**Background**

A logistics company runs warehouses whose shelves, aisles and totes were laid out for people. It wants a wheeled dual-arm humanoid robot that drives to a shelf, finds a tote, takes it with both hands and carries it off, without changes to the building. People work in the same aisles.

**Goals**

- Handle totes of 400 × 300 mm and 600 × 400 mm, with the hands level anywhere from 550 to 1,500 mm above the floor.
- Carry 3 kg in each hand at full reach. Reach at least 600 mm from shoulder to tool mount.
- Grip rims and goods up to 50 mm thick.
- Drive at 1.2 m/s or more with the load held close, and stop within 1 m from top speed.
- Run for 3 hours on a charge.
- Stop when anything touches its foot, and hold every joint when power fails. After a stop, staff must be able to push it aside by hand, and to lift an arm off someone it has trapped.

**Constraints**

- Volume: 50 a year. Build cost: at most €40,000 each, with first-year tooling shared over the 50.
- Footprint of the base: at most 750 × 600 mm. Height: at most 2,000 mm at its tallest, with the arms below the head.
- Mass: at most 180 kg, for the goods lift.
- Floor: dry, heated hall, level concrete with sills up to 5 mm.
- Supply: 48 V. The site's docks have two sprung contacts that face up, 40 mm apart, and meet the robot 25 mm above the floor.
- Tools: both arms end in an ISO 9409-1-50-4-M6 interface, so that hands can be exchanged.
- Gaps between moving parts follow ISO 13854 (crushing) and ISO 13857 (reaching in).

**Design reasoning**

**What the shelf asks**

Three cases size the robot. An arm held straight out with 3 kg sets the joint torques. Both arms out with the body high sets the balance. A full stop from top speed sets the drive wheels. I assume 155 kg for the robot, with about 33 kg of it in torso, head and arms.

**Getting the hands from 550 to 1,500 mm**

With fixed shoulders at the middle height, 1,025 mm, the hands must go 475 mm up and down. Shoulder to wrist is 290 + 225 = 515 mm, so at both ends only √(515² − 475²) = 199 mm of forward reach is left. That loses the back of the shelf. So the torso rides on a mast, with a stroke of 650 mm. A telescoping mast would be lower when retracted, but a fixed one already stays under 2,000 mm and saves a stage.

The mast is an aluminium extrusion, 150 × 170 mm. One section gives a closed cable cell, four screw ports and an open front. Along its length, only the rail seats need milling.

**A lift that may not fall**

Torso, arms and 6 kg of load weigh 39 kg × 9.81 = 383 N; the drive is rated at 700 N. A 20 × 10 ball screw does it. A self-locking trapezoidal screw, at an efficiency near 0.3, would need about 190 W at 150 mm/s, where the ball screw needs 64 W. The ball screw runs back, so the servo has a 1.5 N m brake. The load turns the screw with about 0.6 N m.

For rescue, a long key enters the screw's top through the hood. Winding up takes about 0.7 N m for the load with the screw's friction, and 1.5 N m for the closed brake: 2.2 N m.

**Fourteen joints from two cartridges**

Six axes place a hand; the seventh lets the elbow move away from a shelf upright. At full reach the load hangs at the middle of the finger pads, 868 mm out: 3 × 9.81 × 0.868 = 25.5 N m. The arm's own weight adds about 33 N m, so shoulder pitch and roll hold 58.5 N m. The large gear is rated at 64 N m.

| Joints | Needed | Rated | Brake at the joint |
|---|---|---|---|
| J1, J2 | 58.5 N m | 64 N m | 0.6 × 160 = 96 N m |
| J3, J4 | less, shorter lever | 64 N m | 96 N m |
| J5, J6 | 15 N m | 16 N m | 0.25 × 100 = 25 N m |
| J7 | less, on the hand's axis | 16 N m | 25 N m |

One size throughout would be simpler. But three large cartridges in forearm and wrist add about 0.5 kg each in motor, gear and bearing parts. That is 7.6 N m more at the shoulder, 66 N m in all, and over the rating. So there are two sizes.

Each is a hollow strain-wave gear with its own output bearing, a frameless motor, a brake and a driver board. The links are milled or turned from 7075, the wrist barrel from 6061. Both arms use the same pieces, not mirrored ones.

**Standing with both arms out**

With the body up and 3 kg in each outstretched hand, the centre of mass lies about 93 mm ahead of the middle and 578 mm high, by estimate. The front castors touch at 228 mm, so the robot stands. But the sprung drive wheels carry part of the weight, and the rear castors need load too. The rear floor plate is therefore 25.4 mm steel, about 21 kg, where the front one is 9.53 mm. With a thin rear plate the rear castors would carry only about 16 N in this pose. Even so they lift at 0.7 m/s² of braking, so the controller allows 0.3 m/s with the arms out.

**Driving and stopping**

Two driven wheels and four castors need two motors; four omnidirectional wheels need four, and the cost aim speaks against them. Rigid drive wheels could hang between the castors at a sill, so each sits on a sprung rocker with 10 mm of travel each way and is pressed down with about 335 N.

Stopping at 1.5 m/s² takes 161 kg × 1.5 = 242 N, or 121 N a wheel and 9.7 N m. The drives are rated at 19 N m. The rocker's pivot is 160 mm ahead and 40 mm high, so braking lifts a wheel by only a quarter of its force, 30 N. At a friction of 0.6 the tyre still holds 183 N.

**Hands**

A worm-gear motor turns a pinion between two racks. Its 1.6 N m on an 8 mm radius gives 200 N, or 100 N a finger. At a friction of 0.3, the two fingers hold 60 N; the load weighs 29 N. The worm holds its grip without power.

**Power through turning joints**

Loops outside the arms would catch on shelves, so the loom runs through the joints' 10.3 mm bores, from board to board. An arm is held to 600 W, which is 12.5 A. Two wires and two 9 A terminals a pole carry 6.3 A each. The torso is fed by two energy chains beside the carriage.

**People in the aisle**

Scanners and stop button act through a two-channel controller, and so do a safety edge all round the foot and the bumpers. The waist stops 105 mm above the deck, room for a hand. A steel strip closes the mast's front and leaves two 8 mm slots. The charging contacts lie at 25 mm, 5 mm below the safety edge, so the dock passes under it.

**Made for 50 a year**

- Covers: the arms have 12 cover shapes. At an assumed €8,000 a mould, that is €1,920 a robot in the first year. They are printed in nylon powder instead, with 2.5 mm walls.
- Skirt and deck: bent aluminium sides, filament-printed corners, and a vacuum-formed ABS deck whose band has 2.5° of draft.
- Chassis: flat laser- or plasma-cut steel, screwed together.
- Joint housings: turned 6061, with stator and bearing bores cut in one chucking so that they share an axis.
- Bought: gears, motors, brakes, guides, screw, wheel drives, castors, battery and controls.

**Building it and getting back in**

Joint cartridges are built and tested first. The mast is built up on the top plate and lowered onto the chassis. Deck, battery, skirts, carriage, torso and head follow, and last the arms, link by link with their wires. The battery slides out to the rear once the skirts are off, four plugs are pulled and two screws are out. Servo drivers lift out through a hatch in the deck. Four screws free a gripper.

**Check against the brief**

- Hand height: met, about 500 to 1,700 mm. Both tote sizes: to be tested. Held by the near rim, even the small one has its centre 150 mm past the pads, where the wrist allows 34 mm with 3 kg; a grip beside the centre must be worked out.
- Payload: not shown yet. On estimated masses with the load centred on the finger pads, it takes 58.5 of 64 N m and 15 of 16 N m, under a tenth in hand. With its centre 34 mm further out, the wrist is at its rating. Weigh the first arm before release; if it is over, it must be lightened or get stronger gears.
- Reach: met, 705 mm. Grip: met, 64 mm.
- Speed: met, 1.5 m/s with the load close. Stop: 0.75 m of braking by calculation, which leaves 0.17 s at 1.5 m/s for sensing and control, or else a lower top speed; to be tested.
- Three hours: to be tested. The 48 V, 30 Ah pack allows 480 W on average.
- Footprint: met, 666 × 534 mm over the safety edge. Height: met, about 1,810 mm.
- Mass: 155 kg estimated, to be weighed.
- Sills of 5 mm: to be tested, and missed from rest with the arms out. At the 12 N m that the drivers allow a wheel, the two push with 300 N; the front castors, under about 780 N, need 0.58 × 780 = 450 N. A limit near 18 N m, and the tyres' grip for it, must be worked out.
- Supply and dock: met, 48 V and two contacts 40 mm apart, 25 mm above the floor. Tool interface: met. Screws, recess and pin place are standard. Some hands centre on the flange's outside, so its front 7 mm are 63 mm across; on a plain 72 mm flange they would not fit. A 76 mm foot behind takes the rim screws. They are M2.5, because the 6.5 mm beside the step leave hardly any wall round the 6.2 mm recess of an M3 head. The pin stands 9 mm out of the flange, and not every hand has a hole for it, so it has a thread by which it can be drawn.
- Stop on touch: edges fitted all round, to be tested. They give only 7 mm, so at speed the scanners must act first. Neither the scanners listed here nor the floor cameras that look below them are safety-rated. Safety-rated scanners must replace them, low enough in the skirt to see someone lying on the floor; their room and cost have to be worked out.
- Holding without power: met for arms, lift, wheels and grippers, by brakes and worm gears. Missed at the head, whose two servos have no brake. Both must give way to servos with a spring-applied brake. These may be longer, and the tilt servo with its cables already fills the head's width, so neck and head have to be worked out round them.
- Freeing by hand: to be tested with a live battery. Arms and wheels need it to lift their brakes, so with a dead pack this is missed. The lift needs none. A small second battery must be kept for the brakes and the boards that lift them. Its place, its charger and the diodes that keep it from feeding anything else have to be worked out.
- Gaps: met at the waist for a hand, 105 of 100 mm. A forearm on the deck needs 120 mm, which is missed: the lift must stop 15 mm higher, and the hands still get down to 515 mm. The mast slots keep a fingertip off what lies behind them, but the carriage's two cheeks run in them, and a 6 mm cheek in an 8 mm slot can shear a fingertip, so there the gaps are missed. A band that travels with the carriage must close both slots; its path in the mast has to be worked out. The folding arms miss them too: an upper arm that hangs 215 mm from the robot's middle leaves 215 − 46 − 124 = 45 mm between its cover and the chest, and a hand needs 100 mm. Joint limits that gave this room would end the reach straight ahead, so the safety-rated scanners must also stop the arms while anyone is within their reach, which costs time in a busy aisle. Elbows and wrists are still to be checked.
- Cost: not costed. Parts, work, tooling and the changes below must be priced against €40,000 before release. Printed covers, unmirrored arms and two driven wheels serve it.

Other trade-offs: beside the mast, a turned head may tilt back by only 5°. The arm terminals are not keyed, so polarity is proved before the fuses go in. A fuse carries a slight overload for long, so each arm's connector on the power board has two 10 A contacts a pole: 20 A, where the fuse has 15 A. Two of 7.5 A would have no reserve.

To the buyer: the model that follows does not have six changes yet. The scanners with their stop for the arms, the second battery, the slot bands and the higher lift stop hold up its release, because people could be hurt without them. So do the head servos with brakes and the drive limit for sills, because your brief asks for them.

design.py (build123d, millimetres) builds the pieces and their assembly, and ends with product, the parts list, where each made piece names the folder of its shop programs. Part 1 of 5:

FILE: design.py
"""Wheeled two-arm logistics humanoid with a lift mast. x is forward, y to its left, z up."""

import math
from collections import defaultdict
from contextlib import contextmanager
from functools import cache
from types import SimpleNamespace as Sizes

from build123d import *


def sin(degrees):
    return math.sin(math.radians(degrees))


def cos(degrees):
    return math.cos(math.radians(degrees))


def tan(degrees):
    return math.tan(math.radians(degrees))


# ---- Pose: J1 to J7 in degrees, from an arm held straight out sideways
pose = {"right": (-36, 88, -95, 88, 2, 41, 30), "left": (-30, 43, 120, 63, -25, 23, -48)}
flange_turn = {"right": -30, "left": 30}  # each tool flange is clocked on its barrel, so that the hands mirror each other
limits = ((-170, 170), (-100, 100), (-170, 170), (-30, 110), (-170, 170), (-90, 90), (-170, 170))
lift_down, lift_up = 550, 100  # at its lowest the waist stays 105 over the deck, room for a hand by ISO 13854

# ---- Base
base_l, base_w, base_r = 640, 520, 100
skirt_z, skirt_top, skirt_slope = 50, 265, 5.5  # lower edge; upper edge in the middle; its fall toward the front
skirt_bevel, skirt_lean, skirt_wall, side_t, strip_bend = 20, 13, 3, 1.9, 3
seam_front, seam = 215, 0.5
seam_rear = -165  # where the sheet meets the printed corner
rim_drop, rim_lap, rim_t, edge_t = 20, 10, 3, 7  # the dark rim under the skirt is a safety edge; it and the bumpers stand so far proud
stud_z, stud_in = (125, 195), 14
deck_z, deck_l, deck_w, deck_r, deck_bevel, deck_wall = 335, 600, 480, 80, 12, 3
band_z, band_draft, deck_blend = 215, 2.5, 8
light_z, light_h = 303, 14
floor_cameras = {1: 276, -1: 308}  # their heights on the band, ahead and behind
scanners = [(228, -170), (-228, 170)]
floor_z, floor_t, rear_t, top_t, wall_t = 100, 9.53, 25.4, 7.94, 12.7  # the thick rear floor weighs against the arms' reach
floor_top, rear_top, top_z = floor_z + floor_t, floor_z + rear_t, deck_z - deck_wall
bulkhead_y, bulkhead_l, cross_x = 153, 480, (-46, 110)  # inner face; length; the cross walls
wheel_d, wheel_w, wheel_y = 160, 44, 220
rocker_y, rocker_t, rocker_swing = 170, 16, 3.6
rocker_pivot, rocker_stop, spring_x, spring_z, spring_l = (160, 40), (-80, 140), -112, 172, 80  # the pivot lies low and far ahead, so that braking hardly lifts the wheel
castors, castor_d, castor_trail = [(x, way * y) for x, y in ((250, 160), (-225, 190)) for way in (-1, 1)], 75, 22

# ---- Mast and lift
mast_rear, mast_front, mast_w, mast_bevel, mast_wall, mast_top = -62, 88, 170, 10, 5, 1352
web_x, web_face, web_back, mouth_w = -12, -13, -22, 94  # the rails' milled seat; the web as it is extruded; the open front
ports = [(x, y) for x in (-50, 76) for y in (-72, 72)]
rail_y, rail_z, rail_l, rail_pitch, block_h = 36, 450, 900, 60, 30  # size 20 profile rail
screw_x, screw_d, screw_lead = 56, 20, 10
carriage_z, carriage_h, carriage_t, cheek_t = 1020, 220, 12, 10
cap_t, foot_h, bell_h = 10, 33, 54
hood_z = mast_top + cap_t
hood_outline = [(-80, hood_z - 20), (-78, 1374), (24, 1438), (26, 1466), (mast_front, 1466), (mast_front, hood_z - 20)]
pack_outline = [(-32, 1036), (-102, 1101), (-77, hood_z + 20), (-32, hood_z + 20)]
post_outline = [(28, 1446), (28, 1560), (-28, 1560), (-28, 1598), (56, 1598), (56, 1446)]
housing_outline, housing_w = [(-238, deck_z - 20), (-238, 594), (mast_rear + 30, 711), (mast_rear + 30, deck_z - 20)], 150
stop_z = 1018
switch_z, release_z = 385, 555

# ---- Torso and head
shoulder_x, shoulder_y, shoulder_z = 204, 215, 1340
back_x, back_t, frame_y, panel_y, frame_t, frame_top = 124, 9.53, 106, 114, 10, 1392
chest_w, chest_z, chest_top, waist_w, waist_z, waist_top = 248, 1124, 1407, 208, 990, 1112
# Chest sections: z, front end of the side, then the facet's and the breast's corner (x, y), and the ridge
chest_rows = [(1112, 268, (286, 92), (296, 52), 298), (1180, 280, (296, 102), (310, 55), 312), (1252, 276, (304, 108), (319, 58), 322),
              (1302, 266, (291, 112), (324, 60), 327), (chest_top, 274, (285, 104), (293, 66), 295)]
neck_x, neck_t, collar_d, collar_top, neck_w = 172, 8, 76, 1478, 62
tilt_x, tilt_z, servo_d, servo_l = 180, 1552, 52, 58
crown_x, crown_z, crown_slope, head_w, core_z = 125, 1642, 5, 114, 1525
# Crown sections: height over its rim, rear and front end, width
crown_rows = [(0, 0, 156, 124), (18, -5, 163, 134), (44, 5, 169, 116), (56, 11, 159, 104), (60, 15, 153, 94)]
face_x, face_front, chin_z = 248, 279, 1493
brow_ledge = 4  # a ledge inside the crown's rim carries the face

# ---- Arm links, each along its own x
upper_arm, forearm, elbow_offset, wrist_l, hand_l = 290, 225, 18, 190, 190
j1_x, j3_x, j5_x, j7_x = -66, 82, 84, 146  # the output faces of the axes that lie along a link
wall, gap = 2.5, 1  # of the covers; between two that turn
shoulder_d, shoulder_w, shoulder_neck, fork_floor = 84, 64, 63, 46
elbow_d, elbow_w, elbow_hub, elbow_floor, wrist_d, wrist_split, barrel_d, barrel_x = 82, 48, 58, 44, 68, 10, 76, 136
# Cover sections: x, y from and to, z from and to, corner radius
fork_rows = [(0, -58, 58, -42, 42, 13), (46, -57, 57, -42, 42, 18), (62, -53, 55, -43, 43, 26), (84, -46, 46, -46, 46, 45.5)]
upper_rows = [(85, -46, 46, -46, 46, 45.5), (140, -45, 45, -45, 45, 44), (176, -40, 40, -39, 39, 37), (208, -30.5, 30.5, -30, 30, 24), (238, -24, 24, -22.5, 22.5, 11), (266, -23.5, 23.5, -24, 24, 10)]
elbow_rows = [(-14, -50, 53, -32, 8, 10), (20, -51, 53.5, -46, 15, 11), (48, -48, 54, -54, 18, 14), (66, -42, 47, -56, 20, 26), (86, -38, 38, -56, 20, 37.5)]
forearm_rows = [(-138, -38, 38, -38, 38, 37.5), (-90, -41, 38, -38, 38, 35), (-55, -48, 35, -36, 36, 25), (-25, -51, 31, -34.5, 34.5, 16), (0, -51, 30, -34, 34, 13)]
wrist_rows = [(8, -18, 47, -24.5, 24.5, 5), (36, -26, 47, -28, 28, 9), (52, -37, 47, -37, 37, 23), (66, -38, 44, -38, 38, 33), (94, -38, 38, -38, 38, 37.5), (135, -38, 38, -38, 38, 37.5)]

# ---- Gripper
grip_w, grip_h, grip_r, grip_base, grip_floor, grip_body, palm_t, hood_l = 124, 72, 12, 6, 9, 52, 6, 30
finger_t, pad_t, finger_travel, finger_open = 6, 3, 32, 20  # each finger's travel, and how far it stands open
pinion_teeth, gear_module, slide_z, slide_h, rack_t = 16, 1, 22, 10, 8  # size 9 miniature rail

# ---- Joint cartridges, along z with the output face at z = 0
bearing_bore, bearing_d, bearing_w = 17, 26, 5  # 6803
tube_d, tube_bore, shaft_bore, shaft_flat = 12, 10.3, 13.5, 7.9
shaft_seal, tube_seal, seal_w, seal_web = 23, 16, 3, 0.8  # lip seals G 17x23x3 and G 12x16x3; the shoulder that parts the first from the bearing
housing_floor, brake_pilot = 4.2, 29  # the brake is centred on the boss round the rear bearing
brake_d, brake_l, hub_flats, hub_z, hub_l, disc_d, disc_t = 47.6, 14, 20, -2.5, 5, 35, 2
tube_bearing_d, tube_bearing_w, tube_bearing_z, code_hub_d, code_web = 18, 4, -11.5, 21, 0.8  # 6701, in a hub on the rotor shaft's end
board_d, board_bore, board_t, board_pcd, spacer_l = 47.6, 13, 1.6, 40, 4
code_d, code_t, code_gap, code_r = 27, 2, 1.4, 11.2  # the encoders' rings, one on each side of the board; where their sensors lie
guard_z, guard_t, loom_h, loom_d = 4.2, 1.5, 9, 4.4  # over the board
limiter_d, limiter_l, guard_post_d = 4, 6, 7  # the screws bear on steel sleeves in the guard's posts
tie_x, tie_w, tie_t, tongue_z = 12.5, 2.5, 0.9, 5.2  # a cable tie binds the loom to a tongue of the guard
pilot_h, dowel_d, fit, lead_in = 3, 3, 0.02, 0.4
dowel_reach, dowel_float, stem_play = 4, 1, 0.1  # how far a link's dowel stands out; a dowel's room each way along its slot; the room beside an eye's stem


def joint_sizes(**given):
    j = Sizes(**given)
    j.seat = -j.gear_l - 7  # the face that bears on the link
    j.front = -j.gear_l - 1 - seal_web - bearing_w  # the rotor shaft's shoulder under its front bearing
    j.floor = j.seat - j.stator_l - 1
    j.rear = j.floor - housing_floor
    j.board = j.rear - brake_l - spacer_l
    j.back = j.board - board_t
    j.eye_y = j.face_y + j.seat - j.eye_t / 2  # the middle of the eye that holds a cross axis
    j.out_angles = [(k + 0.5) * 360 / j.out_n for k in range(j.out_n)]
    rim_angles = [(k + 0.5) * 360 / j.rim_n for k in range(j.rim_n)]
    j.short_angles = rim_angles[::j.rim_n // 2]  # two rim screws hold the cartridge together
    j.long_angles = [a for a in rim_angles if a not in j.short_angles]  # the others hold it in its link
    return j


large = joint_sizes(name="Large", brake="Brake", ratio=160, rated=64, peak=120, speed=126, gear_d=76, gear_l=36, race_z=-12.5, spline_d=51, spigot_d=58, seal_d=60, rim_pcd=68, rim_n=16, rim_m=3, long_l=40, short_l=35,
                    out_d=54, out_pcd=42, out_m=4, out_n=10, pilot=24, dowel_at=72, body_d=62, stator_d=56, stator_l=19, rotor_d=30, face_y=39, cheek_d=52, cap_d=60, cap_t=5, eye_t=12, floor_t=11, sleeve_l=68, tube=56)
small = joint_sizes(name="Small", brake="Small brake", ratio=100, rated=16, peak=37, speed=300, gear_d=60, gear_l=23, race_z=-9, spline_d=43, spigot_d=44.5, seal_d=46, rim_pcd=53, rim_n=8, rim_m=2.5, long_l=30, short_l=25,
                    out_d=43, out_pcd=32, out_m=3, out_n=8, pilot=20, dowel_at=90, body_d=48, stator_d=38, stator_l=16, rotor_d=26, face_y=35, cheek_d=42, cap_d=52, cap_t=6, eye_t=12, floor_t=10, sleeve_l=64, tube=55)
board_angles, phase_angles, sensor_angle, lead_r, lead_d, brake_lead_r = (90, 210, 330), (304, 270, 236), 120, 21.8, 2.4, 18
lead_slot_r, lead_slot_w, lead_slot_h = 15.2, 3.6, 6.6  # a small stator lies inside the leads' circle, so they slant out through slots in the housing's floor
board_dowel_angles, board_dowel_r, board_dowel_d, board_dowel_l = (72, 252), 21, 2.5, 24  # two dowels in the housing centre the board
hub_cap_d, hub_cap_wall, hub_cap_h, duct_r = 62, 2, 12.4, 33.3  # the cap over the boards of J2 and J4: its room over the board; where the loom passes the housing
# A board has two like sets of bus sockets, four power terminals and a data socket, with their mouths outward: one for the loom in its tube, one for the loom that comes from outside
tube_sockets, outer_sockets, socket_r, window = (3, 45), (177, 135), 20, (-6, 22)
terminal_l, terminal_w, terminal_h, terminal_r = 7.5, 2.4, 2.7, 22.2  # WAGO 2065 spring terminals, 9 A each; how far out their mouths lie
plus_terminals, minus_terminals = (-5.2, -2.3), (2.3, 5.2)  # two for each pole, so far beside the set's middle
slot_depth, flange_t, flange_floor, stem_m, cap_seat = 3, 23, 10, 5, 2
tool_d, tool_t, tool_pcd, tool_pilot, tool_pilot_h, tool_dowel_d, tool_rim = 63, 11, 50, 31.5, 7, 6, 69.2  # ISO 9409-1-50-4-M6
tool_step, tool_sunk = 7, 2.6  # how far the flange's face stands out of its foot; how deep the rim screws' heads lie in the foot

# ---- Metric threads: pitch, clearance hole, and a cap screw's head, counterbore and key
pitch = {2: 0.4, 2.5: 0.45, 3: 0.5, 4: 0.7, 5: 0.8, 6: 1, 8: 1.25}
clear = {2: 2.4, 2.5: 2.9, 3: 3.4, 4: 4.5, 5: 5.5, 6: 6.6, 8: 9}
head = {2: 3.8, 2.5: 4.5, 3: 5.5, 4: 7, 5: 8.5, 6: 10, 8: 13}
counterbore = {2.5: 5, 3: 6.2, 4: 7.5, 5: 9.5, 6: 11}
key = {2: 1.5, 2.5: 2, 3: 2.5, 4: 3, 5: 4, 6: 5, 8: 6}
tapping_d, tapping_pilot, big_tapping_d, big_pilot = 2.9, 2.3, 4.2, 3.3
edge_break = 0.3  # on the cut edges that a hand meets, of pieces too long for the tumbler
lead_hole, bush_hole, wire_hole = 16, 13, 7  # for the three sizes of cable bush


# ======== Features that many pieces share
CUT, KEEP = Mode.SUBTRACT, Mode.INTERSECT
centre = [(0, 0)]


def circle(pcd, angles):
    return [(pcd / 2 * cos(a), pcd / 2 * sin(a)) for a in angles]


def grid(xs, ys):
    return [(x, y) for x in xs for y in ys]


def both(v):
    return (-v, v)


def top(z):
    """A face that looks up; its points are (x, y)."""
    return Plane.XY.offset(z)


def facing(way, at):
    """A face that looks along an axis. Points on it are given in the piece's other two coordinates, in the order x, y, z."""
    axis, sign = "XYZ".index(way[1]), 1 if way[0] == "+" else -1
    return Sizes(axis=axis, normal=Vector(*(sign * (k == axis) for k in range(3))), at=at)


def spots(face, points, height=0):
    """A place at each point of a face, with z pointing out of it."""
    if isinstance(face, Plane):
        return [face.location * Pos(u, v, height) for u, v in points]
    origins = [Vector(*p[:face.axis], face.at, *p[face.axis:]) for p in points]
    return [Plane(o + face.normal * height, z_dir=face.normal).location for o in origins]


def rounds(face, points, d, low, high, mode=Mode.ADD):
    with Locations(*spots(face, points, (low + high) / 2)):
        Cylinder(d / 2, abs(high - low), mode=mode)


def holes(face, points, d, depth):
    rounds(face, points, d, -depth, 0, CUT)


def tapped(face, points, m, depth):
    """Blind threads, drilled three pitches deeper."""
    holes(face, points, m, depth)
    holes(face, points, round(m - pitch[m], 1), depth + 3 * pitch[m])


def counterbored(face, points, m, depth, sunk):
    holes(face, points, clear[m], depth)
    holes(face, points, counterbore[m], sunk)


def seat(face, points, d, depth):
    """A locating bore with its lead-in."""
    holes(face, points, d, depth)
    with Locations(*spots(face, points, -lead_in / 2)):
        Cone(d / 2, d / 2 + lead_in, lead_in, mode=CUT)


def dowel_slot(at, d, turn=0):
    """The sketch of a slot that holds a dowel across its length only. It points at the hole or pilot that centres the piece."""
    with BuildSketch(mode=Mode.PRIVATE) as slot:
        with Locations(at):
            SlotCenterToCenter(2 * dowel_float, d + fit, rotation=turn)
    return slot.sketch


def block(x0, x1, y0, y1, z0, z1, mode=Mode.ADD):
    with Locations(((x0 + x1) / 2, (y0 + y1) / 2, (z0 + z1) / 2)):
        Box(abs(x1 - x0), abs(y1 - y0), abs(z1 - z0), mode=mode)


def outline(points, radius=0):
    """A polygon with round corners, as a sketch; a third number is that corner's own radius."""
    area = sum(a[0] * b[1] - b[0] * a[1] for a, b in zip(points, [*points[1:], points[0]]))
    points = list(points) if area > 0 else [points[0], *points[:0:-1]]
    corners = []
    for k, p in enumerate(points):
        here, r = Vector(*p[:2]), p[2] if len(p) > 2 else radius
        a, b = ((Vector(*q[:2]) - here).normalized() for q in (points[k - 1], points[(k + 1) % len(points)]))
        half = math.acos(max(a.dot(b), -1)) / 2
        corners.append([here + a * (r / math.tan(half)), here + (a + b).normalized() * (r / math.sin(half) - r), here + b * (r / math.tan(half))] if r else [here])
    edges = []
    for corner, following in zip(corners, [*corners[1:], corners[0]]):
        if len(corner) > 1:
            edges.append(Edge.make_three_point_arc(*corner))
        if (following[0] - corner[-1]).length > 1e-6:
            edges.append(Edge.make_line(corner[-1], following[0]))
    return Face(Wire(edges))


def rectangle(x0, x1, y0, y1, radius=0):
    return outline([(x0, y0), (x1, y0), (x1, y1), (x0, y1)], radius)


def prism(sketch, axis, low, high, mode=Mode.ADD):
    """A sketch in the other two coordinates, extruded along an axis."""
    plane = {"X": Plane.YZ.offset(low), "Y": Plane.XZ.offset(-high), "Z": Plane.XY.offset(low)}[axis]
    return extrude(plane * sketch, amount=high - low, dir=plane.z_dir, mode=mode)


def turned(profile, mode=Mode.ADD):
    """Revolves corners (diameter, z) about z; a third number is that corner's chamfer."""
    points = []
    for k, p in enumerate(profile):
        here = Vector(p[0] / 2, p[1])
        beside = [Vector(q[0] / 2, q[1]) for q in (profile[k - 1], profile[(k + 1) % len(profile)])]
        points += [here + (q - here).normalized() * p[2] for q in beside] if len(p) > 2 else [here]
    revolve(Plane.XZ * outline([(p.X, p.Y) for p in points]), Axis.Z, mode=mode)


def ring(outer, inner, low, high, mode=Mode.ADD):
    turned([(inner, low), (outer, low), (outer, high), (inner, high)], mode)


def folded(path, t, radius):
    """The section of a bent sheet: path is its outer face, and the metal lies on the left of it."""
    ways = [(Vector(*b) - Vector(*a)).normalized() for a, b in zip(path, path[1:])]
    inner = []
    for p, a, b in zip(path, [ways[0], *ways], [*ways, ways[-1]]):
        shift = Vector(-a.Y - b.Y, a.X + b.X) * (t / (1 + a.dot(b)))
        inner.append((p[0] + shift.X, p[1] + shift.Y))
    bent = lambda points, r: [(*p, r * (0 < k < len(points) - 1)) for k, p in enumerate(points)]
    return outline(bent(path, radius + t) + bent(inner, radius)[::-1])


def countersunk(face, points, m, depth):
    holes(face, points, clear[m], depth)
    with Locations(*spots(face, points, -0.31 * m)):
        Cone(m / 2 + 0.05, 1.12 * m + 0.05, 0.62 * m, mode=CUT)


def mirrored(part):
    with BuildPart() as other:
        add(part.mirror(Plane.XZ))
    return other.part


# ======== Lofted bodies
def even(rows, count=14):
    """Rows at even steps, on curves that pass through the given ones and never overshoot them."""
    rates = [[(v - u) / (b[0] - a[0]) for u, v in zip(a, b)] for a, b in zip(rows, rows[1:])]
    slopes = [rates[0], *([2 * p * q / (p + q) if p * q > 0 else 0 for p, q in zip(a, b)] for a, b in zip(rates, rates[1:])), rates[-1]]
    out = []
    for i in range(count):
        x = rows[0][0] + (rows[-1][0] - rows[0][0]) * i / (count - 1)
        k = max(n for n in range(len(rows) - 1) if rows[n][0] <= x + 1e-9)
        h = rows[k + 1][0] - rows[k][0]
        t = (x - rows[k][0]) / h
        out.append([(1 + 2 * t) * (1 - t) ** 2 * a + t * (1 - t) ** 2 * h * p + t * t * (3 - 2 * t) * b + t * t * (t - 1) * h * q for a, b, p, q in zip(rows[k], rows[k + 1], slopes[k], slopes[k + 1])])
    return out


def limb(rows, inset=0, round_end=None):
    """A smooth body along x through rounded rectangles, or the room inside it. round_end: 0 or -1, the row at x = 0 that closes in a barrel about y."""
    rows = [(x, y0 + inset, y1 - inset, z0 + inset, z1 - inset, min(r, (y1 - y0) / 2 - 0.4, (z1 - z0) / 2 - 0.4) - inset) for x, y0, y1, z0, z1, r in even(rows)]
    for end, way in ((0, -1), (-1, 1)):
        if inset and end != round_end:
            rows[end] = (rows[end][0] + way * 0.2, *rows[end][1:])
    with BuildPart(mode=Mode.PRIVATE) as body:
        loft([Plane.YZ.offset(x) * rectangle(*sizes) for x, *sizes in rows])
        if round_end is not None:
            _, y0, y1, _, z1, r = rows[round_end]
            revolve(Plane.YZ * outline([(y0, 0, 0), (y1, 0, 0), (y1, z1), (y0, z1)], r), Axis((0, 0, 0), (0, 1 if round_end else -1, 0)), 180)
    return body.part


def barrel(d, y0, y1, edge, mode=Mode.ADD):
    """A drum about y with round edges."""
    revolve(Plane.YZ * outline([(y0, 0, 0), (y1, 0, 0), (y1, d / 2), (y0, d / 2)], edge), Axis.Y, mode=mode)


def stack(sections, mode=Mode.ADD):
    """A faceted body through (plane, sketch) sections."""
    loft([plane * sketch for plane, sketch in sections], ruled=True, mode=mode)


def inside(points, by):
    """The corners of a polygon whose sides are moved inward."""
    sign = 1 if sum(a[0] * b[1] - b[0] * a[1] for a, b in zip(points, [*points[1:], points[0]])) > 0 else -1
    out = []
    for k, p in enumerate(points):
        a, b = (Vector(*p[:2]) - Vector(*points[k - 1][:2])).normalized(), (Vector(*points[(k + 1) % len(points)][:2]) - Vector(*p[:2])).normalized()
        shift = Vector(-a.Y - b.Y, a.X + b.X) * (sign * by / (1 + a.dot(b)))
        out.append((p[0] + shift.X, p[1] + shift.Y))
    return out


# ======== The skin: each cover's outer body, or with an inset the room inside it
@cache
def shoulder_skin(inset=0):
    with BuildPart() as body:
        barrel(shoulder_d - 2 * inset, -shoulder_w / 2 - inset, shoulder_w / 2 + inset, 1)
        rounds(facing("-X", 0), centre, shoulder_neck - 2 * inset, 10, -j1_x - gap + inset)
    return body.part


@cache
def fork_skin(inset=0):
    with BuildPart() as body:
        add(limb(fork_rows, inset, 0))
        prism(rectangle(-60, fork_floor + inset, *both(shoulder_w / 2 + gap + inset), 2 + inset), "Z", -60, 60, CUT)
    return body.part


@cache
def upper_arm_skin(inset=0):
    with BuildPart() as body:
        barrel(elbow_d - 2 * inset, -elbow_w / 2 - inset, elbow_w / 2 + inset, 0.6)
        add(Pos(-upper_arm, 0, 0) * limb(upper_rows, inset))
    return body.part


@cache
def elbow_skin(inset=0):
    with BuildPart() as body:
        barrel(elbow_d + 1 - 2 * inset, inset - elbow_hub, 55 - inset, 11 - inset)
        add(limb(elbow_rows, inset))
        prism(rectangle(-60, elbow_floor + inset, *both(elbow_w / 2 + gap + inset), 2 + inset), "Z", -70, 60, CUT)
    return body.part


@cache
def forearm_skin(inset=0):
    with BuildPart() as body:
        add(limb(forearm_rows, inset, -1))
        prism(rectangle(-wrist_d / 2 - 2 - inset, 60, wrist_split - inset, 60, 1 + inset), "Z", -60, 60, CUT)
    return body.part


@cache
def wrist_skin(inset=0):
    with BuildPart() as body:
        barrel(wrist_d - 2 * inset, -6, 48 - inset, 6 - inset)
        add(limb(wrist_rows, inset))
        prism(rectangle(-60, barrel_d / 2 + inset, -60, wrist_split + gap + inset, 1 + inset), "Z", -60, 60, CUT)
    return body.part


def plan(length, width, radius, grow=0):
    return rectangle(*both(length / 2 + grow), *both(width / 2 + grow), radius + grow)


skirt_plane = Plane((0, 0, skirt_top), x_dir=(cos(skirt_slope), 0, -sin(skirt_slope)), z_dir=(sin(skirt_slope), 0, cos(skirt_slope)))


@cache
def skirt_skin(inset=0):
    """The skirt as a closed ring: upright sides, a bevel under the sloping edge, and a bead at the foot of both ends."""
    with BuildPart() as body:
        prism(plan(base_l, base_w, base_r, -inset), "Z", skirt_z - inset, deck_z)
        lip = 0.6 * inset  # the room ends upright, so the upper edge is blunt
        lean = skirt_lean * (lip / skirt_bevel - 1)
        levels = [(-300, 60), (-2 * skirt_bevel, skirt_lean), (-lip, lean), *[(inset, lean)] * bool(inset)]
        stack([(skirt_plane.offset(h).shift_origin(skirt_plane.offset(h).from_local_coords((2, 0, 0))), plan(base_l + 3, base_w, base_r, grow - 0.85 * inset)) for h, grow in levels], KEEP)
        if not inset:
            stack([(top(skirt_z + h), plan(base_l + 12, base_w - 2, base_r - 6, grow)) for h, grow in ((0, -4), (5, 0), (28, 0), (42, -11))])
    return body.part


@cache
def deck_skin(inset=0):
    band_top = deck_z - deck_bevel
    flare = (band_top - band_z + inset) * tan(band_draft)
    with BuildPart() as body:
        stack([(top(band_z - inset), plan(deck_l, deck_w, deck_r, flare - inset)), (top(band_top - 0.4 * inset), plan(deck_l, deck_w, deck_r, -inset)),
               (top(deck_z - inset), plan(deck_l, deck_w, deck_r, -deck_bevel - 0.4 * inset))])
        fillet([e for e in body.edges() if e.bounding_box().min.Z > light_z], deck_blend - inset)
    return body.part


def mast_corners(rear=mast_rear, front=mast_front, w=mast_w, bevel=mast_bevel):
    half = [(front, w / 2 - bevel), (front - bevel, w / 2), (rear + bevel, w / 2), (rear, w / 2 - bevel)]
    return half + [(x, -y) for x, y in half[::-1]]


def bevelled(points, width, bevel, inset=0, mode=Mode.ADD):
    """A side outline drawn out across the robot, with both rims bevelled."""
    edge, flat = inside(points, inset + bevel), inside(points, inset)
    half = width / 2 - inset
    stack([(Plane.XZ.offset(y), outline(p, 2)) for y, p in ((-half, edge), (bevel - half, flat), (half - bevel, flat), (half, edge))], mode)


def chest_skin(inset=0):
    sections = []
    for z, side, facet, breast, ridge in chest_rows:
        half = [breast, facet, (side, chest_w / 2), (back_x - 20, chest_w / 2)]
        points = inside([(ridge, 0), *half, *[(x, -y) for x, y in half[::-1]]], inset)
        sections.append((top(z - inset * (z in (chest_rows[0][0], chest_top))), outline(points, 8 - inset)))
    with BuildPart() as body:
        stack(sections)
    return body.part


def waist_skin(inset=0):
    rows = [(waist_z + inset, 222, 22), (waist_z + 28, 252, 0), (waist_top - 28, 268, 0), (waist_top - 12, 254, 0), (waist_top - inset, 244, 8)]
    with BuildPart() as body:
        stack([(top(z), outline(inside(mast_corners(back_x - 60, front, waist_w - 2 * less, 24), inset), 9 - inset)) for z, front, less in rows])
    return body.part


crown_plane = Plane((crown_x, 0, crown_z), x_dir=(cos(crown_slope), 0, -sin(crown_slope)), z_dir=(sin(crown_slope), 0, cos(crown_slope)))


def crown_skin(inset=0):
    rows = [(h - inset * (h in (0, crown_rows[-1][0])), *rest) for h, *rest in crown_rows]
    with BuildPart() as body:
        stack([(crown_plane.offset(h), outline(inside(mast_corners(rear, front, w, 12), inset), 6 - inset)) for h, rear, front, w in rows])
    return body.part


def face_skin(inset=0):
    rows = [(chin_z + inset, face_front - 10, 70), (chin_z + 16, face_front, 100), (chin_z + 45, face_front, 126), (crown_z + 6 + inset, face_front, 126)]
    with BuildPart() as body:
        stack([(top(z), outline(inside(mast_corners(face_x - 40, front, w, 16), inset), 5 - inset)) for z, front, w in rows])
        if not inset:
            prism(outline([(150, 1470), (face_x + 13, 1470), (face_x + 9, chin_z + 32), (face_x, chin_z + 45), (face_x, 1680), (150, 1680)]), "Y", -80, 80, CUT)
    return body.part


def arm_frames(side):
    """The frame of each of an arm's seven links, as posed. Links 3 and 5 have their origin on the next cross axis."""
    s, q = (-1 if side == "right" else 1), pose[side]
    f = [Pos(shoulder_x, s * shoulder_y, shoulder_z) * Rot(0, 0, 90 * s)]
    for shift, turn in (((0, 0, 0), (q[0], 0, 0)), ((0, 0, 0), (0, q[1], 0)), ((upper_arm, 0, 0), (q[2], 0, 0)), ((0, 0, 0), (0, -q[3], 0)),
                        ((forearm, 0, -elbow_offset), (q[4], 0, 0)), ((0, 0, 0), (0, -q[5], 0)), ((0, 0, 0), (q[6], 0, 0))):
        f.append(f[-1] * Pos(*shift) * Rot(*turn))
    return f


# ======== Standard parts
def socket(m, z, depth):
    with BuildSketch(top(z), mode=Mode.PRIVATE) as hexagon:
        RegularPolygon(m / 2, 6, major_radius=False)
    extrude(hexagon.sketch, -depth, mode=CUT)


def make_cap_screw(m, length):  # ISO 4762
    with BuildPart() as p:
        turned([(0, -length), (m, -length, 0.1 * m), (m, 0), (head[m], 0), (head[m], m, 0.1 * m), (0, m)])
        socket(key[m], m, 0.55 * m)
    return p.part


def make_button_screw(m, length):  # ISO 7380
    with BuildPart() as p:
        turned([(0, -length), (m, -length, 0.1 * m), (m, 0), (1.9 * m, 0), (1.9 * m, 0.1 * m), (1.5 * m, 0.36 * m), (0.85 * m, 0.55 * m), (0, 0.55 * m)])
        socket({2.5: 1.5, 3: 2, 4: 2.5}[m], 0.55 * m, 0.35 * m)
    return p.part


def make_countersunk_screw(m, length):  # ISO 10642
    with BuildPart() as p:
        turned([(0, -length), (m, -length, 0.1 * m), (m, -0.62 * m), (2.24 * m, 0), (0, 0)])
        socket(key[m] - 1, 0, 0.45 * m)
    return p.part


def make_tapping_screw(d, length):
    with BuildPart() as p:
        turned([(0, -length), (0.2 * d, -length), (d, 0.8 * d - length), (d, 0), (1.9 * d, 0), (1.9 * d, 0.48 * d), (1.24 * d, 0.83 * d), (0, 0.83 * d)])
        block(*both(0.5 * d), *both(0.1 * d), 0.35 * d, d, CUT)
        block(*both(0.1 * d), *both(0.5 * d), 0.35 * d, d, CUT)
    return p.part


def make_nut(m, across_flats, height):
    with BuildPart() as p:
        with BuildSketch():
            RegularPolygon(across_flats / 2, 6, major_radius=False)
            Circle(m / 2, mode=CUT)
        extrude(amount=height)
    return p.part


def make_skirt_nut():  # ISO 10511 M4
    with BuildPart() as p:
        add(make_nut(4, 7, 3.2))
        turned([(4, 3.2), (6.6, 3.2), (5.6, 5), (4, 5)])
    return p.part


def make_stud():  # self-clinching, M4 x 12
    with BuildPart() as p:
        turned([(0, 0), (4, 0), (4, 12, 0.4), (0, 12)])
    return p.part


def make_set_screw(m, length):  # ISO 4026
    with BuildPart() as p:
        turned([(0, -length), (m, -length, 0.15 * m), (m, 0), (0, 0)])
        socket(m / 2, 0, 0.5 * m)
    return p.part


def make_dowel(d, length):  # ISO 2338
    with BuildPart() as p:
        turned([(0, 0), (d, 0, 0.1 * d), (d, length, 0.1 * d), (0, length)])
    return p.part


def make_ring(outer, inner, length):
    """A magnet ring, a spring or a spacer, standing on z = 0."""
    with BuildPart() as p:
        ring(outer, inner, 0, length)
    return p.part


def make_bearing_ring(outer, inner, length):
    with BuildPart() as p:
        turned([(inner, 0, 0.25), (outer, 0, 0.25), (outer, length, 0.25), (inner, length, 0.25)])
    return p.part


def make_cable_bush(hole, length):
    """Its flange lies on z = 0."""
    with BuildPart() as p:
        turned([(hole - 1.4, -length), (hole, -length, 0.3), (hole, 0), (hole + 3, 0), (hole + 3, 1), (hole - 1.4, 1, 0.5)])
    return p.part


def make_o_ring(bore, cord):
    with BuildPart() as p:
        Torus((bore + cord) / 2, cord / 2)
    return p.part


# ======== Joint cartridge, in two sizes
def rim(j, angles=None):
    return circle(j.rim_pcd, angles or j.long_angles + j.short_angles)


lead_angles = [*phase_angles, sensor_angle]  # a way for each phase, and one for the thermistor's pair
motor_leads, board_dowels = circle(2 * lead_r, lead_angles), circle(2 * board_dowel_r, board_dowel_angles)
hub_cap_screws = [(0, large.rear + housing_floor / 2)]


def flute(angle, r, width):
    """A slot from a radius outward."""
    return Rot(0, 0, angle) * rectangle(r, r + 16, *both(width / 2), width / 2)


def flat_bore(low, high):
    """The bore that takes the rotor shaft and its flat."""
    with BuildSketch(mode=Mode.PRIVATE) as bore:
        Circle(bearing_bore / 2 + fit)
        with Locations((0, shaft_flat + fit + 5)):
            Rectangle(20, 10, mode=CUT)
    prism(bore.sketch, "Z", low, high, CUT)


def make_joint_housing(j):
    face, step, boss = -j.gear_l - 3, j.floor + 3.5, j.floor - bearing_w - 1
    with BuildPart() as p:
        turned([(j.stator_d + 2 * fit, face, 0.5), (j.gear_d, face, 0.4), (j.gear_d, j.seat), (j.body_d - fit, j.seat), (j.body_d - fit, j.rear, 0.5), (brake_pilot - fit, j.rear), (brake_pilot - fit, boss, 0.3), (22, boss),
                (22, j.floor - bearing_w), (bearing_d + fit, j.floor - bearing_w), (bearing_d + fit, j.floor, 0.3), (j.stator_d - 2.4, j.floor), (j.stator_d - 2.4, step), (j.stator_d + 2 * fit, step)])
        holes(top(face), rim(j, j.long_angles), clear[j.rim_m], 4)
        holes(top(face), rim(j, j.short_angles), j.rim_m, 4)
        tapped(facing("-Z", j.rear), circle(board_pcd, board_angles), 2.5, 5)
        holes(facing("-Z", j.rear), board_dowels, board_dowel_d - fit, 6)
        if j is large:
            holes(top(j.floor), motor_leads, lead_d, housing_floor)
            for way in both(1):
                tapped(side_face("Y", way, way * j.body_d / 2), hub_cap_screws, 2.5, 5)
        else:
            for angle in lead_angles:
                prism(flute(angle, lead_slot_r, lead_slot_w), "Z", j.rear, j.rear + lead_slot_h, CUT)
    return p.part


def make_bearing_plate(j):
    face = -j.gear_l
    with BuildPart() as p:
        turned([(shaft_seal, face + 2, 0.3), (30, face + 2), (31, face + 1.5), (j.spigot_d - fit, face + 1.5, 0.4), (j.spigot_d - fit, face), (j.gear_d, face), (j.gear_d, face - 3), (j.stator_d + fit, face - 3),
                (j.stator_d + fit, face - 6, 0.4), (bearing_d + fit, face - 6, 0.3), (bearing_d + fit, j.front + bearing_w), (shaft_seal - 2, j.front + bearing_w), (shaft_seal - 2, face - 1), (shaft_seal, face - 1)])
        holes(top(face), rim(j), clear[j.rim_m], 3)
    return p.part


def shaft_ends(j):
    """The rotor shaft's two ends, and where the flat on each stops."""
    return (-j.gear_l + 7.5, -j.gear_l + 2.5), (j.rear + tube_bearing_z + 0.5, j.rear + hub_z)


def make_rotor_shaft(j):
    (front, _), (rear, _) = shaft_ends(j)
    journal = bearing_bore - fit
    with BuildPart() as p:
        turned([(shaft_bore, front), (journal, front, 0.4), (journal, j.front), (20 - 2 * fit, j.front), (20 - 2 * fit, j.floor), (journal, j.floor), (journal, rear, 0.4), (shaft_bore, rear)])
        for end, stop in shaft_ends(j):
            block(-10, 10, shaft_flat, 10, end, stop, CUT)
    return p.part


def tube_ends(j):
    return j.back - code_gap - code_t, pilot_h - 1


def make_cable_tube(j):
    with BuildPart() as p:
        ring(tube_d - fit, tube_bore, *tube_ends(j))
    return p.part


def make_stator(j):
    low, high, bore = j.floor + 1, j.seat, j.rotor_d + 1
    with BuildPart() as p:
        turned([(bore, low + 2.5), (bore + 2, low + 2.5), (bore + 2, low, 0.8), (j.stator_d - 3, low, 0.8), (j.stator_d - 3, low + 2.5), (j.stator_d, low + 2.5, 0.25),
                (j.stator_d, high - 2.5), (j.stator_d - 3, high - 2.5), (j.stator_d - 3, high, 0.8), (bore + 2, high, 0.8), (bore + 2, high - 2.5), (bore, high - 2.5)])
    return p.part


def make_rotor(j):
    with BuildPart() as p:
        ring(j.rotor_d, 20, j.floor + 3, j.seat - 2)
    return p.part


def rim_sunk(j):
    """How deep the heads of the long and of the short rim screws lie under the output face."""
    return -j.seat - j.long_l + 2 * j.rim_m, -j.seat - j.short_l - 0.7


def make_bearing_race(j):
    """The outer ring of the gear's crossed-roller bearing."""
    middle = (j.race_z - 1) / 2
    with BuildPart() as p:
        turned([(j.out_d + 0.2, -1), (j.gear_d, -1, 0.5), (j.gear_d, j.race_z), (j.out_d + 0.2, j.race_z), (j.out_d + 0.2, middle - 2), (j.out_d + 4.2, middle), (j.out_d + 0.2, middle + 2)])
        for angles, sunk in zip((j.long_angles, j.short_angles), rim_sunk(j)):
            counterbored(top(0), rim(j, angles), j.rim_m, -j.race_z, sunk)
    return p.part


def make_circular_spline(j):
    low = -j.gear_l
    with BuildPart() as p:
        turned([(j.spline_d + 4, j.race_z), (j.gear_d, j.race_z), (j.gear_d, low), (j.seal_d + 2.6, low), (j.seal_d + 2.6, low + 0.8), (j.seal_d, low + 0.8), (j.seal_d, low),
                (j.spigot_d, low, 0.3), (j.spigot_d, low + 2), (j.spline_d + 0.2, low + 2), (j.spline_d + 0.2, low + 9), (j.spline_d + 4, low + 9)])
        holes(top(j.race_z), rim(j), clear[j.rim_m], j.race_z - low)
    return p.part


def out_depth(j):
    return 2.25 * j.out_m + 0.5


def make_output_ring(j):
    middle = (j.race_z - 1) / 2
    with BuildPart() as p:
        turned([(11, pilot_h, 0.4), (j.pilot, pilot_h, 0.5), (j.pilot, 0), (j.out_d, 0, 0.4), (j.out_d, middle + 2), (j.out_d + 3.8, middle), (j.out_d, middle - 2), (j.out_d, j.race_z + 0.3),
                (tube_d + fit, j.race_z + 0.3), (tube_d + fit, pilot_h - 1), (11, pilot_h - 1)])
        holes(top(0), circle(j.out_pcd, j.out_angles), j.out_m, out_depth(j))
        holes(top(0), circle(j.out_pcd, [j.dowel_at]), dowel_d + fit, dowel_reach + 0.5)
    return p.part


def make_flexspline(j):
    high, low = j.race_z + 0.3, -j.gear_l + 2.3
    with BuildPart() as p:
        turned([(14, high), (j.spline_d, high, 0.5), (j.spline_d, low), (j.spline_d - 1.2, low), (j.spline_d - 1.2, high - 1), (24, high - 1), (24, high - 3), (14, high - 3)])
    return p.part


def make_wave_generator(j):
    (front, stop), _ = shaft_ends(j)
    with BuildPart() as p:
        rounds(top(0), centre, j.spline_d - 1.3, stop, front + 1.5)
        rounds(top(0), centre, 21, front, front + seal_w)
        ring(j.spline_d - 4, j.spline_d - 10, front + 0.5, front + 1.5, CUT)
        rounds(top(0), centre, tube_seal, front, front + seal_w, CUT)
        flat_bore(stop, front)
    return p.part


def make_lip_seal(outer, shaft):
    """Its lip looks at the grease; it is drawn free, 0.3 into the shaft that it presses on."""
    with BuildPart() as p:
        turned([(shaft + 0.8, 0), (outer, 0, 0.25), (outer, seal_w), (outer - 1.2, seal_w), (outer - 1.2, 0.8), (shaft + 1.8, 0.8), (shaft + 1.2, seal_w), (shaft - 0.6, seal_w - 0.4), (shaft - 0.6, seal_w - 0.8)])
    return p.part


disc_z = hub_z - 0.3
code_z = code_gap - spacer_l - brake_l  # the face of the motor's ring


def make_brake():
    """Pressure plate, armature and magnet body, behind z = 0. Leads and dowels pass in flutes of its rim, outside the coil."""
    with BuildPart() as p:
        ring(brake_d, hub_flats + 4, -brake_l, 0)
        holes(top(0), centre, brake_pilot, -disc_z)
        ring(disc_d + 0.6, hub_flats, disc_z - disc_t - 0.1, disc_z + 0.1, CUT)
        holes(top(0), circle(board_pcd, board_angles), clear[2.5], brake_l)
        for angles, r, width in ((lead_angles, lead_r, lead_d), (board_dowel_angles, board_dowel_r, board_dowel_d + 0.5)):
            for angle in angles:
                prism(flute(angle, r - width / 2, width), "Z", -brake_l, 0, CUT)
    return p.part


def make_brake_hub():
    with BuildPart() as p:
        with BuildSketch(top(hub_z - hub_l)):
            RegularPolygon(hub_flats / 2, 6, major_radius=False)
        extrude(amount=hub_l)
        flat_bore(hub_z - hub_l, hub_z)
    return p.part


def make_brake_disc():
    """It floats on the hub's hexagon."""
    with BuildPart() as p:
        with BuildSketch(top(disc_z - disc_t)):
            Circle(disc_d / 2)
            RegularPolygon(hub_flats / 2 + fit, 6, major_radius=False, mode=CUT)
        extrude(amount=disc_t)
    return p.part


def make_encoder_hub():
    """On the end of the rotor shaft, inside the brake. It holds the cable tube's rear bearing, and carries the motor's ring."""
    high, low = hub_z - hub_l, code_z + code_web
    with BuildPart() as p:
        turned([(bearing_bore + fit, high), (code_hub_d - fit, high), (code_hub_d - fit, low, 0.2), (tube_bearing_d + fit, low, 0.2), (tube_bearing_d + fit, tube_bearing_z), (bearing_bore + fit, tube_bearing_z)])
    return p.part


def make_motor_ring():
    with BuildPart() as p:
        turned([(code_hub_d, code_z + code_t), (code_d, code_z + code_t), (code_d, code_z), (bearing_bore, code_z), (bearing_bore, code_z + code_web), (code_hub_d, code_z + code_web)])
    return p.part


def make_loom_guard():
    """Stands on the board, bonded to its three sleeves. It keeps the loom off the output's ring; the loom is tied to its tongue, so that no twist reaches plug or terminals."""
    posts, near, far = circle(board_pcd, [-a for a in board_angles]), tie_x - tie_w / 2 - 0.2, tie_x + tie_w / 2 + 0.2
    bed = loom_h - loom_d / 2
    with BuildPart() as p:
        with BuildSketch(top(guard_z)):
            Circle(code_d / 2)
            for angle in board_angles:
                SlotCenterPoint(circle(board_pcd / 2, [-angle])[0], circle(board_pcd, [-angle])[0], 5.4)
            Circle(tube_d / 2, mode=CUT)
        extrude(amount=guard_t)
        block(near, code_d, *both(loom_d / 2 + tie_t + 0.2), 0, loom_h, CUT)
        block(near - 3, far, *both(loom_d / 2), tongue_z, bed)
        block(far, far + 1.5, *both(loom_d / 2 + 0.8), tongue_z, bed)  # keeps the tie on
        rounds(top(0), posts, guard_post_d, 0, limiter_l - 0.1)
        holes(top(limiter_l), posts, limiter_d + 0.3, limiter_l)
    return p.part


def make_loom_tie():
    """Pulled tight round the guard's tongue and 0.2 into the loom, with its tail cut off."""
    r = loom_d / 2
    crown = loom_h + r - 0.2
    loop = lambda grow: outline([(-r - grow, tongue_z - grow, grow), (r + grow, tongue_z - grow, grow), (r + grow, crown + grow), (-r - grow, crown + grow)], r + grow)
    with BuildPart() as p:
        prism(loop(tie_t), "X", tie_x - tie_w / 2, tie_x + tie_w / 2)
        prism(loop(0), "X", tie_x - tie_w, tie_x + tie_w, CUT)
        block(tie_x - 2.1, tie_x + 2.1, r + tie_t, r + tie_t + 3.4, limiter_l, limiter_l + 4.2)
    return p.part


def make_hub_cap():
    """Stands still on the housing of J2 or J4, and shuts board and wires off from the cover that turns round it. The loom comes in by a duct along the housing."""
    j, t = large, hub_cap_wall
    mouth, end, bore, r = j.floor + 1, j.back - hub_cap_h, j.body_d + 0.2, duct_r + loom_d / 2 + 0.2
    duct = lambda grow, high: outline([(-20, high), (-r - grow, high), (-r - grow, j.rear - 4 - grow / 4), (t + 1 - hub_cap_d / 2 - grow, j.back - grow / 4), (-20, j.back - grow / 4)])
    with BuildPart() as p:
        revolve(Plane.XZ * outline([(0, mouth), (bore / 2 + t, mouth), (bore / 2 + t, j.rear - 1), (hub_cap_d / 2, j.rear - 4), (hub_cap_d / 2, end - t, 3), (0, end - t)]), Axis.Z)
        prism(duct(1.5, j.floor - 1), "Y", *both(loom_d / 2 + 2.5))
        revolve(Plane.XZ * outline([(0, mouth), (bore / 2, mouth), (bore / 2, j.rear), (hub_cap_d / 2 - t, j.rear), (hub_cap_d / 2 - t, end, 1), (0, end)]), Axis.Z, mode=CUT)
        prism(duct(0, mouth), "Y", *both(loom_d / 2 + 1), CUT)
        for way in both(1):
            holes(side_face("Y", way, way * (bore / 2 + t)), hub_cap_screws, clear[2.5], t + 1)
    return p.part


def make_driver_board():
    with BuildPart() as p:
        ring(board_d, board_bore, 0, board_t)
        holes(top(board_t), circle(board_pcd, [-a for a in board_angles]), 2.7, board_t)
        holes(top(board_t), [(x, -y) for x, y in board_dowels], board_dowel_d, board_t)
    return p.part


# ======== Arm skeleton
# Each eye: its cartridge; its stem's length, width and two faces (y); the stem's screws (y, z) and their size; where the cover is screwed on
eyes = {"Shoulder": Sizes(j=large, length=-j1_x - flange_floor, width=48, faces=(-16, -4), screws=grid([-10], both(18)), m=6, cover_x=-36.5),
        "Elbow": Sizes(j=large, length=upper_arm - j3_x + large.seat - large.sleeve_l + slot_depth, width=28, faces=(-16, 12), screws=grid((-10, 6), both(8)), m=stem_m, cover_x=-72),
        "Wrist": Sizes(j=small, length=forearm - j5_x + small.seat - small.sleeve_l + slot_depth, width=30, faces=(-7, 5), screws=grid([-1], both(9)), m=stem_m, cover_x=-41.5)}
# Each bracket: the cartridge on its cheek and the cheek's thickness; the one on its foot, and the foot's face, offset, thickness and width;
# the haunch and the sloping back between them (x on the cheek, y on the foot); the loom's slot; the left cover's two screws
wrist_sleeve_l = 62

brackets = {"Shoulder": Sizes(cheek=large, cheek_t=12, foot=large, x=j3_x, offset=0, t=17, w=52, haunch=(46, 28), back=(58, 34), slot=(47, 62), cover=grid([53], both(15))),
            "Elbow": Sizes(cheek=large, cheek_t=11, foot=small, x=j5_x, offset=elbow_offset, t=13, w=42, haunch=(42, 22), back=(52, 27), slot=(49, 64), cover=grid([46], (-3, -30))),
            "Wrist": Sizes(cheek=small, cheek_t=8, foot=small, x=j7_x + small.seat - wrist_sleeve_l, offset=0, t=9, w=42, haunch=(34, 24), back=(43, 30), slot=None, cover=grid([38], both(12)))}
bracket_r, groove, peg_d, peg_l = 6.5, 5, 4, 4


def across(j, turn=0):
    """Where a cartridge lies whose axis crosses a link; its output faces +y."""
    return Plane((0, j.face_y, 0), x_dir=(cos(turn), 0, -sin(turn)), z_dir=(0, 1, 0))


def along(x, way, z=0, turn=0):
    """Where a cartridge lies whose axis runs along a link; its output faces that way."""
    return Plane((x, 0, z), x_dir=(0, cos(turn), sin(turn)), z_dir=(way, 0, 0))


def skew(b):
    """A bracket's screws are turned so that the cable runs between two of them toward an offset foot."""
    return 180 / b.cheek.out_n if b.offset else 0


def output_holes(face, j, depth):
    """Pilot bore, dowel hole and screw holes in a link; face looks at the cartridge's output, with the same x."""
    holes(face, centre, j.pilot + fit, depth)
    holes(face, circle(j.out_pcd, [-j.dowel_at]), dowel_d - fit, depth)
    holes(face, circle(j.out_pcd, j.out_angles), clear[j.out_m], depth)


def turned_round(plane):
    return Plane(plane.origin, x_dir=plane.x_dir, z_dir=-plane.z_dir)


def stem_screws(e):
    """In the eye's own frame, on the end of its stem."""
    return [(z, y - e.j.face_y - e.j.seat) for y, z in e.screws]


def make_eye(name):
    e, j = eyes[name], eyes[name].j
    rise = e.faces[1] - e.faces[0] - j.eye_t
    with BuildPart() as p:
        with BuildSketch(top(-j.eye_t)) as profile:
            Circle(j.gear_d / 2)
            Rectangle(e.length, e.width, align=(Align.MAX, Align.CENTER))
            fillet([v for v in profile.vertices() if -e.length + 1 < v.X < 0], 12 if rise else 5)
        extrude(amount=j.eye_t)
        if rise:  # the stem is square up to the gear
            with BuildSketch():
                Rectangle(e.length, e.width, align=(Align.MAX, Align.CENTER))
                Circle(j.gear_d / 2 + 1, mode=CUT)
            extrude(amount=rise)
        seat(top(0), centre, j.body_d + fit, j.eye_t)
        tapped(top(0), rim(j, j.long_angles), j.rim_m, 2 * j.rim_m + 1)
        tapped(facing("-X", -e.length), stem_screws(e), e.m, 2 * e.m + 2)
        if name == "Shoulder":  # the loom leaves J1 through a notch in the stem
            prism(rectangle(-e.length - 10, 1 - j.gear_d / 2, -5, 5, 5), "Z", -j.eye_t, 0, CUT)
            for way in both(1):
                tapped(facing("+Y" if way > 0 else "-Y", way * e.width / 2), [(e.cover_x, -j.eye_t / 2)], 3, 7)
        elif rise:
            for face in (top(rise), facing("-Z", -j.eye_t)):
                tapped(face, [(e.cover_x, 0)], 3, 7)
        else:
            holes(top(0), [(e.cover_x, 0)], 3, j.eye_t)
    return p.part


def stem_flanks(e):
    """The stem is laid against the flank on its cartridge's side; the other flank stands clear."""
    return e.faces[0] - stem_play, e.faces[1]


def stem_slot(e, low, high):
    """Takes an eye's stem, in the frame of the cartridge before it."""
    block(*stem_flanks(e), -40, 40, low, high, CUT)


flange_screws = [(x, y) for x, y in circle(large.out_pcd, large.out_angles) if abs(x - large.eye_y) > large.eye_t / 2]  # all but the two under the eye


def make_shoulder_flange():
    e, j = eyes["Shoulder"], large
    with BuildPart() as p:
        turned([(j.pilot + fit, 0, lead_in), (56, 0, 0.5), (56, flange_t, 0.5), (j.pilot + fit, flange_t)])
        holes(top(flange_t), flange_screws, clear[j.out_m], flange_t)
        holes(top(flange_t), circle(j.out_pcd, [j.dowel_at]), dowel_d - fit, flange_t)
        stem_slot(e, flange_floor, flange_t)
        counterbored(facing("-Z", 0), e.screws, e.m, flange_floor, 6.5)
    return p.part


def sleeve_body(j, end, floor, tip):
    """A cup round a cartridge, with a window on each side: the looms are plugged in there."""
    waist = j.body_d + 8 if j is large else j.tube
    step = [(waist, j.rear - 4), (j.tube, j.rear - 11)] * (j is large)
    bore = [(small.body_d + fit, j.rear - 8), (j.body_d + fit, j.rear - 1)] * bool(step)
    turned([(j.body_d + fit, j.seat, 0.5), (j.gear_d, j.seat, 0.4), (j.gear_d, j.seat - 10, 0.4), (waist, j.seat - 10), *step, (j.tube, end + 5), (j.tube - 10, end), *tip, (0, end + floor), (small.body_d + fit, end + floor), *bore])
    prism(rectangle(*window, end + floor + 0.5, j.board + 1, 3.5), "X", -40, 40, CUT)
    tapped(top(j.seat), rim(j, j.long_angles), j.rim_m, 2 * j.rim_m + 1)


def make_sleeve(name):
    """Holds a twist cartridge, and carries the next eye in a slot."""
    e, j = eyes[name], eyes[name].j
    end = j.seat - j.sleeve_l
    with BuildPart() as p:
        sleeve_body(j, end, j.floor_t, [(0, end)])
        stem_slot(e, end, end + slot_depth)
        holes(facing("-Z", end), e.screws, clear[e.m], j.floor_t)
    return p.part


def make_wrist_sleeve():
    j, end = small, small.seat - wrist_sleeve_l
    with BuildPart() as p:
        sleeve_body(j, end, 8, [(j.pilot, end), (j.pilot, end - pilot_h, 0.5), (0, end - pilot_h)])
        holes(facing("-Z", end), circle(j.out_pcd, j.out_angles), j.out_m, 8)
        holes(facing("-Z", end), circle(j.out_pcd, [j.dowel_at]), dowel_d + fit, 8)
    return p.part


def bracket_side(b):
    """The bracket seen along z."""
    r, inner, outer, toe = b.cheek.cheek_d / 2, b.cheek.face_y, b.cheek.face_y + b.cheek_t, -b.foot.cheek_d / 2
    return outline([(-r, inner), (b.haunch[0], inner, bracket_r), (b.x - b.t, b.haunch[1], bracket_r), (b.x - b.t, toe), (b.x, toe), (b.x, b.back[1]), (b.back[0], outer), (-r, outer)])


def bracket_front(b):
    """The bracket seen along y."""
    r, knee, edges = b.cheek.cheek_d / 2, b.haunch[0] - 4, []
    for way in both(1):
        z = way * b.w / 2 - b.offset
        touch = math.degrees(math.atan2(z, knee) + way * math.acos(r / math.hypot(knee, z)))
        edges.append([(r * cos(touch), r * sin(touch), 0), *[(knee, z, 10)] * bool(b.offset), (b.x, z, 0)])
    with BuildSketch(mode=Mode.PRIVATE) as front:
        add(outline(edges[0] + edges[1][::-1]))
        Circle(r)
    return front.sketch


def foot_pegs(b):
    """Where the right cover's two pegs enter the end of the foot."""
    return [(b.x - b.t / 2, z - b.offset) for z in both(b.w / 2 - 9)]


def make_bracket(name):
    """A cheek on the output of a cross axis, and a foot that carries the next link."""
    b = brackets[name]
    j, cheek, toe = b.cheek, across(b.cheek, skew(b)), -b.foot.cheek_d / 2
    with BuildPart() as p:
        prism(bracket_front(b), "Y", toe, j.face_y + b.cheek_t)
        prism(bracket_side(b), "Z", -60, 60, KEEP)
        output_holes(turned_round(cheek), j, b.cheek_t)
        output_holes(turned_round(along(b.x, -1, -b.offset)), b.foot, b.t)
        extrude(cheek.offset(b.cheek_t - groove) * rectangle(0, b.slot[1] - groove if b.slot else b.x, *both(groove / 2)), groove, dir=(0, 1, 0), mode=CUT)  # for the loom
        if b.slot:
            extrude(cheek.offset(b.cheek_t) * rectangle(*b.slot, -4.1, 4.1, 4.1), 40, dir=(0, -1, 0), mode=CUT)
        tapped(facing("+Y", j.face_y + b.cheek_t), b.cover, 3, 7)
        holes(facing("-Y", toe), foot_pegs(b), peg_d + 0.2, peg_l + 0.5)
    return p.part


def make_joint_cap(j):
    """The round cap with its ring of screws, at elbow and wrist."""
    with BuildPart() as p:
        turned([(0, 2), (j.pilot, 2), (j.pilot, 0), (j.cap_d, 0), (j.cap_d, j.cap_t, 1), (0, j.cap_t)])
        counterbored(top(j.cap_t), circle(j.out_pcd, j.out_angles), j.out_m, j.cap_t, j.cap_t - cap_seat)
    return p.part


barrel_l, barrel_bore, button_z, button_angles = wrist_l - tool_t - j7_x, 58, 20, (0, 180)
dot_angle, dot_z, tool_socket_d = 22, 28, 13


def button_plane(angle, z=button_z):
    return Plane((barrel_d / 2 * cos(angle), barrel_d / 2 * sin(angle), z), z_dir=(cos(angle), sin(angle), 0))


def make_wrist_barrel():
    j, skirt = small, barrel_x - j7_x
    with BuildPart() as p:
        turned([(j.pilot + fit, 0, lead_in), (68, 0), (68, skirt), (barrel_d, skirt, 0.5), (barrel_d, barrel_l, 1.5), (barrel_bore, barrel_l, 0.5), (barrel_bore, 6), (j.pilot + fit, 6)])
        holes(top(6), circle(j.out_pcd, j.out_angles), clear[j.out_m], 6)
        holes(top(6), circle(j.out_pcd, [j.dowel_at]), dowel_d - fit, 6)
        tapped(top(barrel_l), circle(tool_rim, range(0, 360, 60)), 2.5, 5)
        for angle in button_angles:
            holes(button_plane(angle), centre, 12.1, 12)
            for turn in both(dot_angle):
                holes(button_plane(angle + turn, dot_z), centre, 3.2, 2)
    return p.part


def make_teach_button():
    with BuildPart() as p:
        turned([(0, -15), (12, -15), (12, 0), (14, 0), (14, 1.2, 0.5), (9.6, 1.2), (9.6, 0.4), (9, 0.4), (9, 1.2), (0, 1.2)])
    return p.part
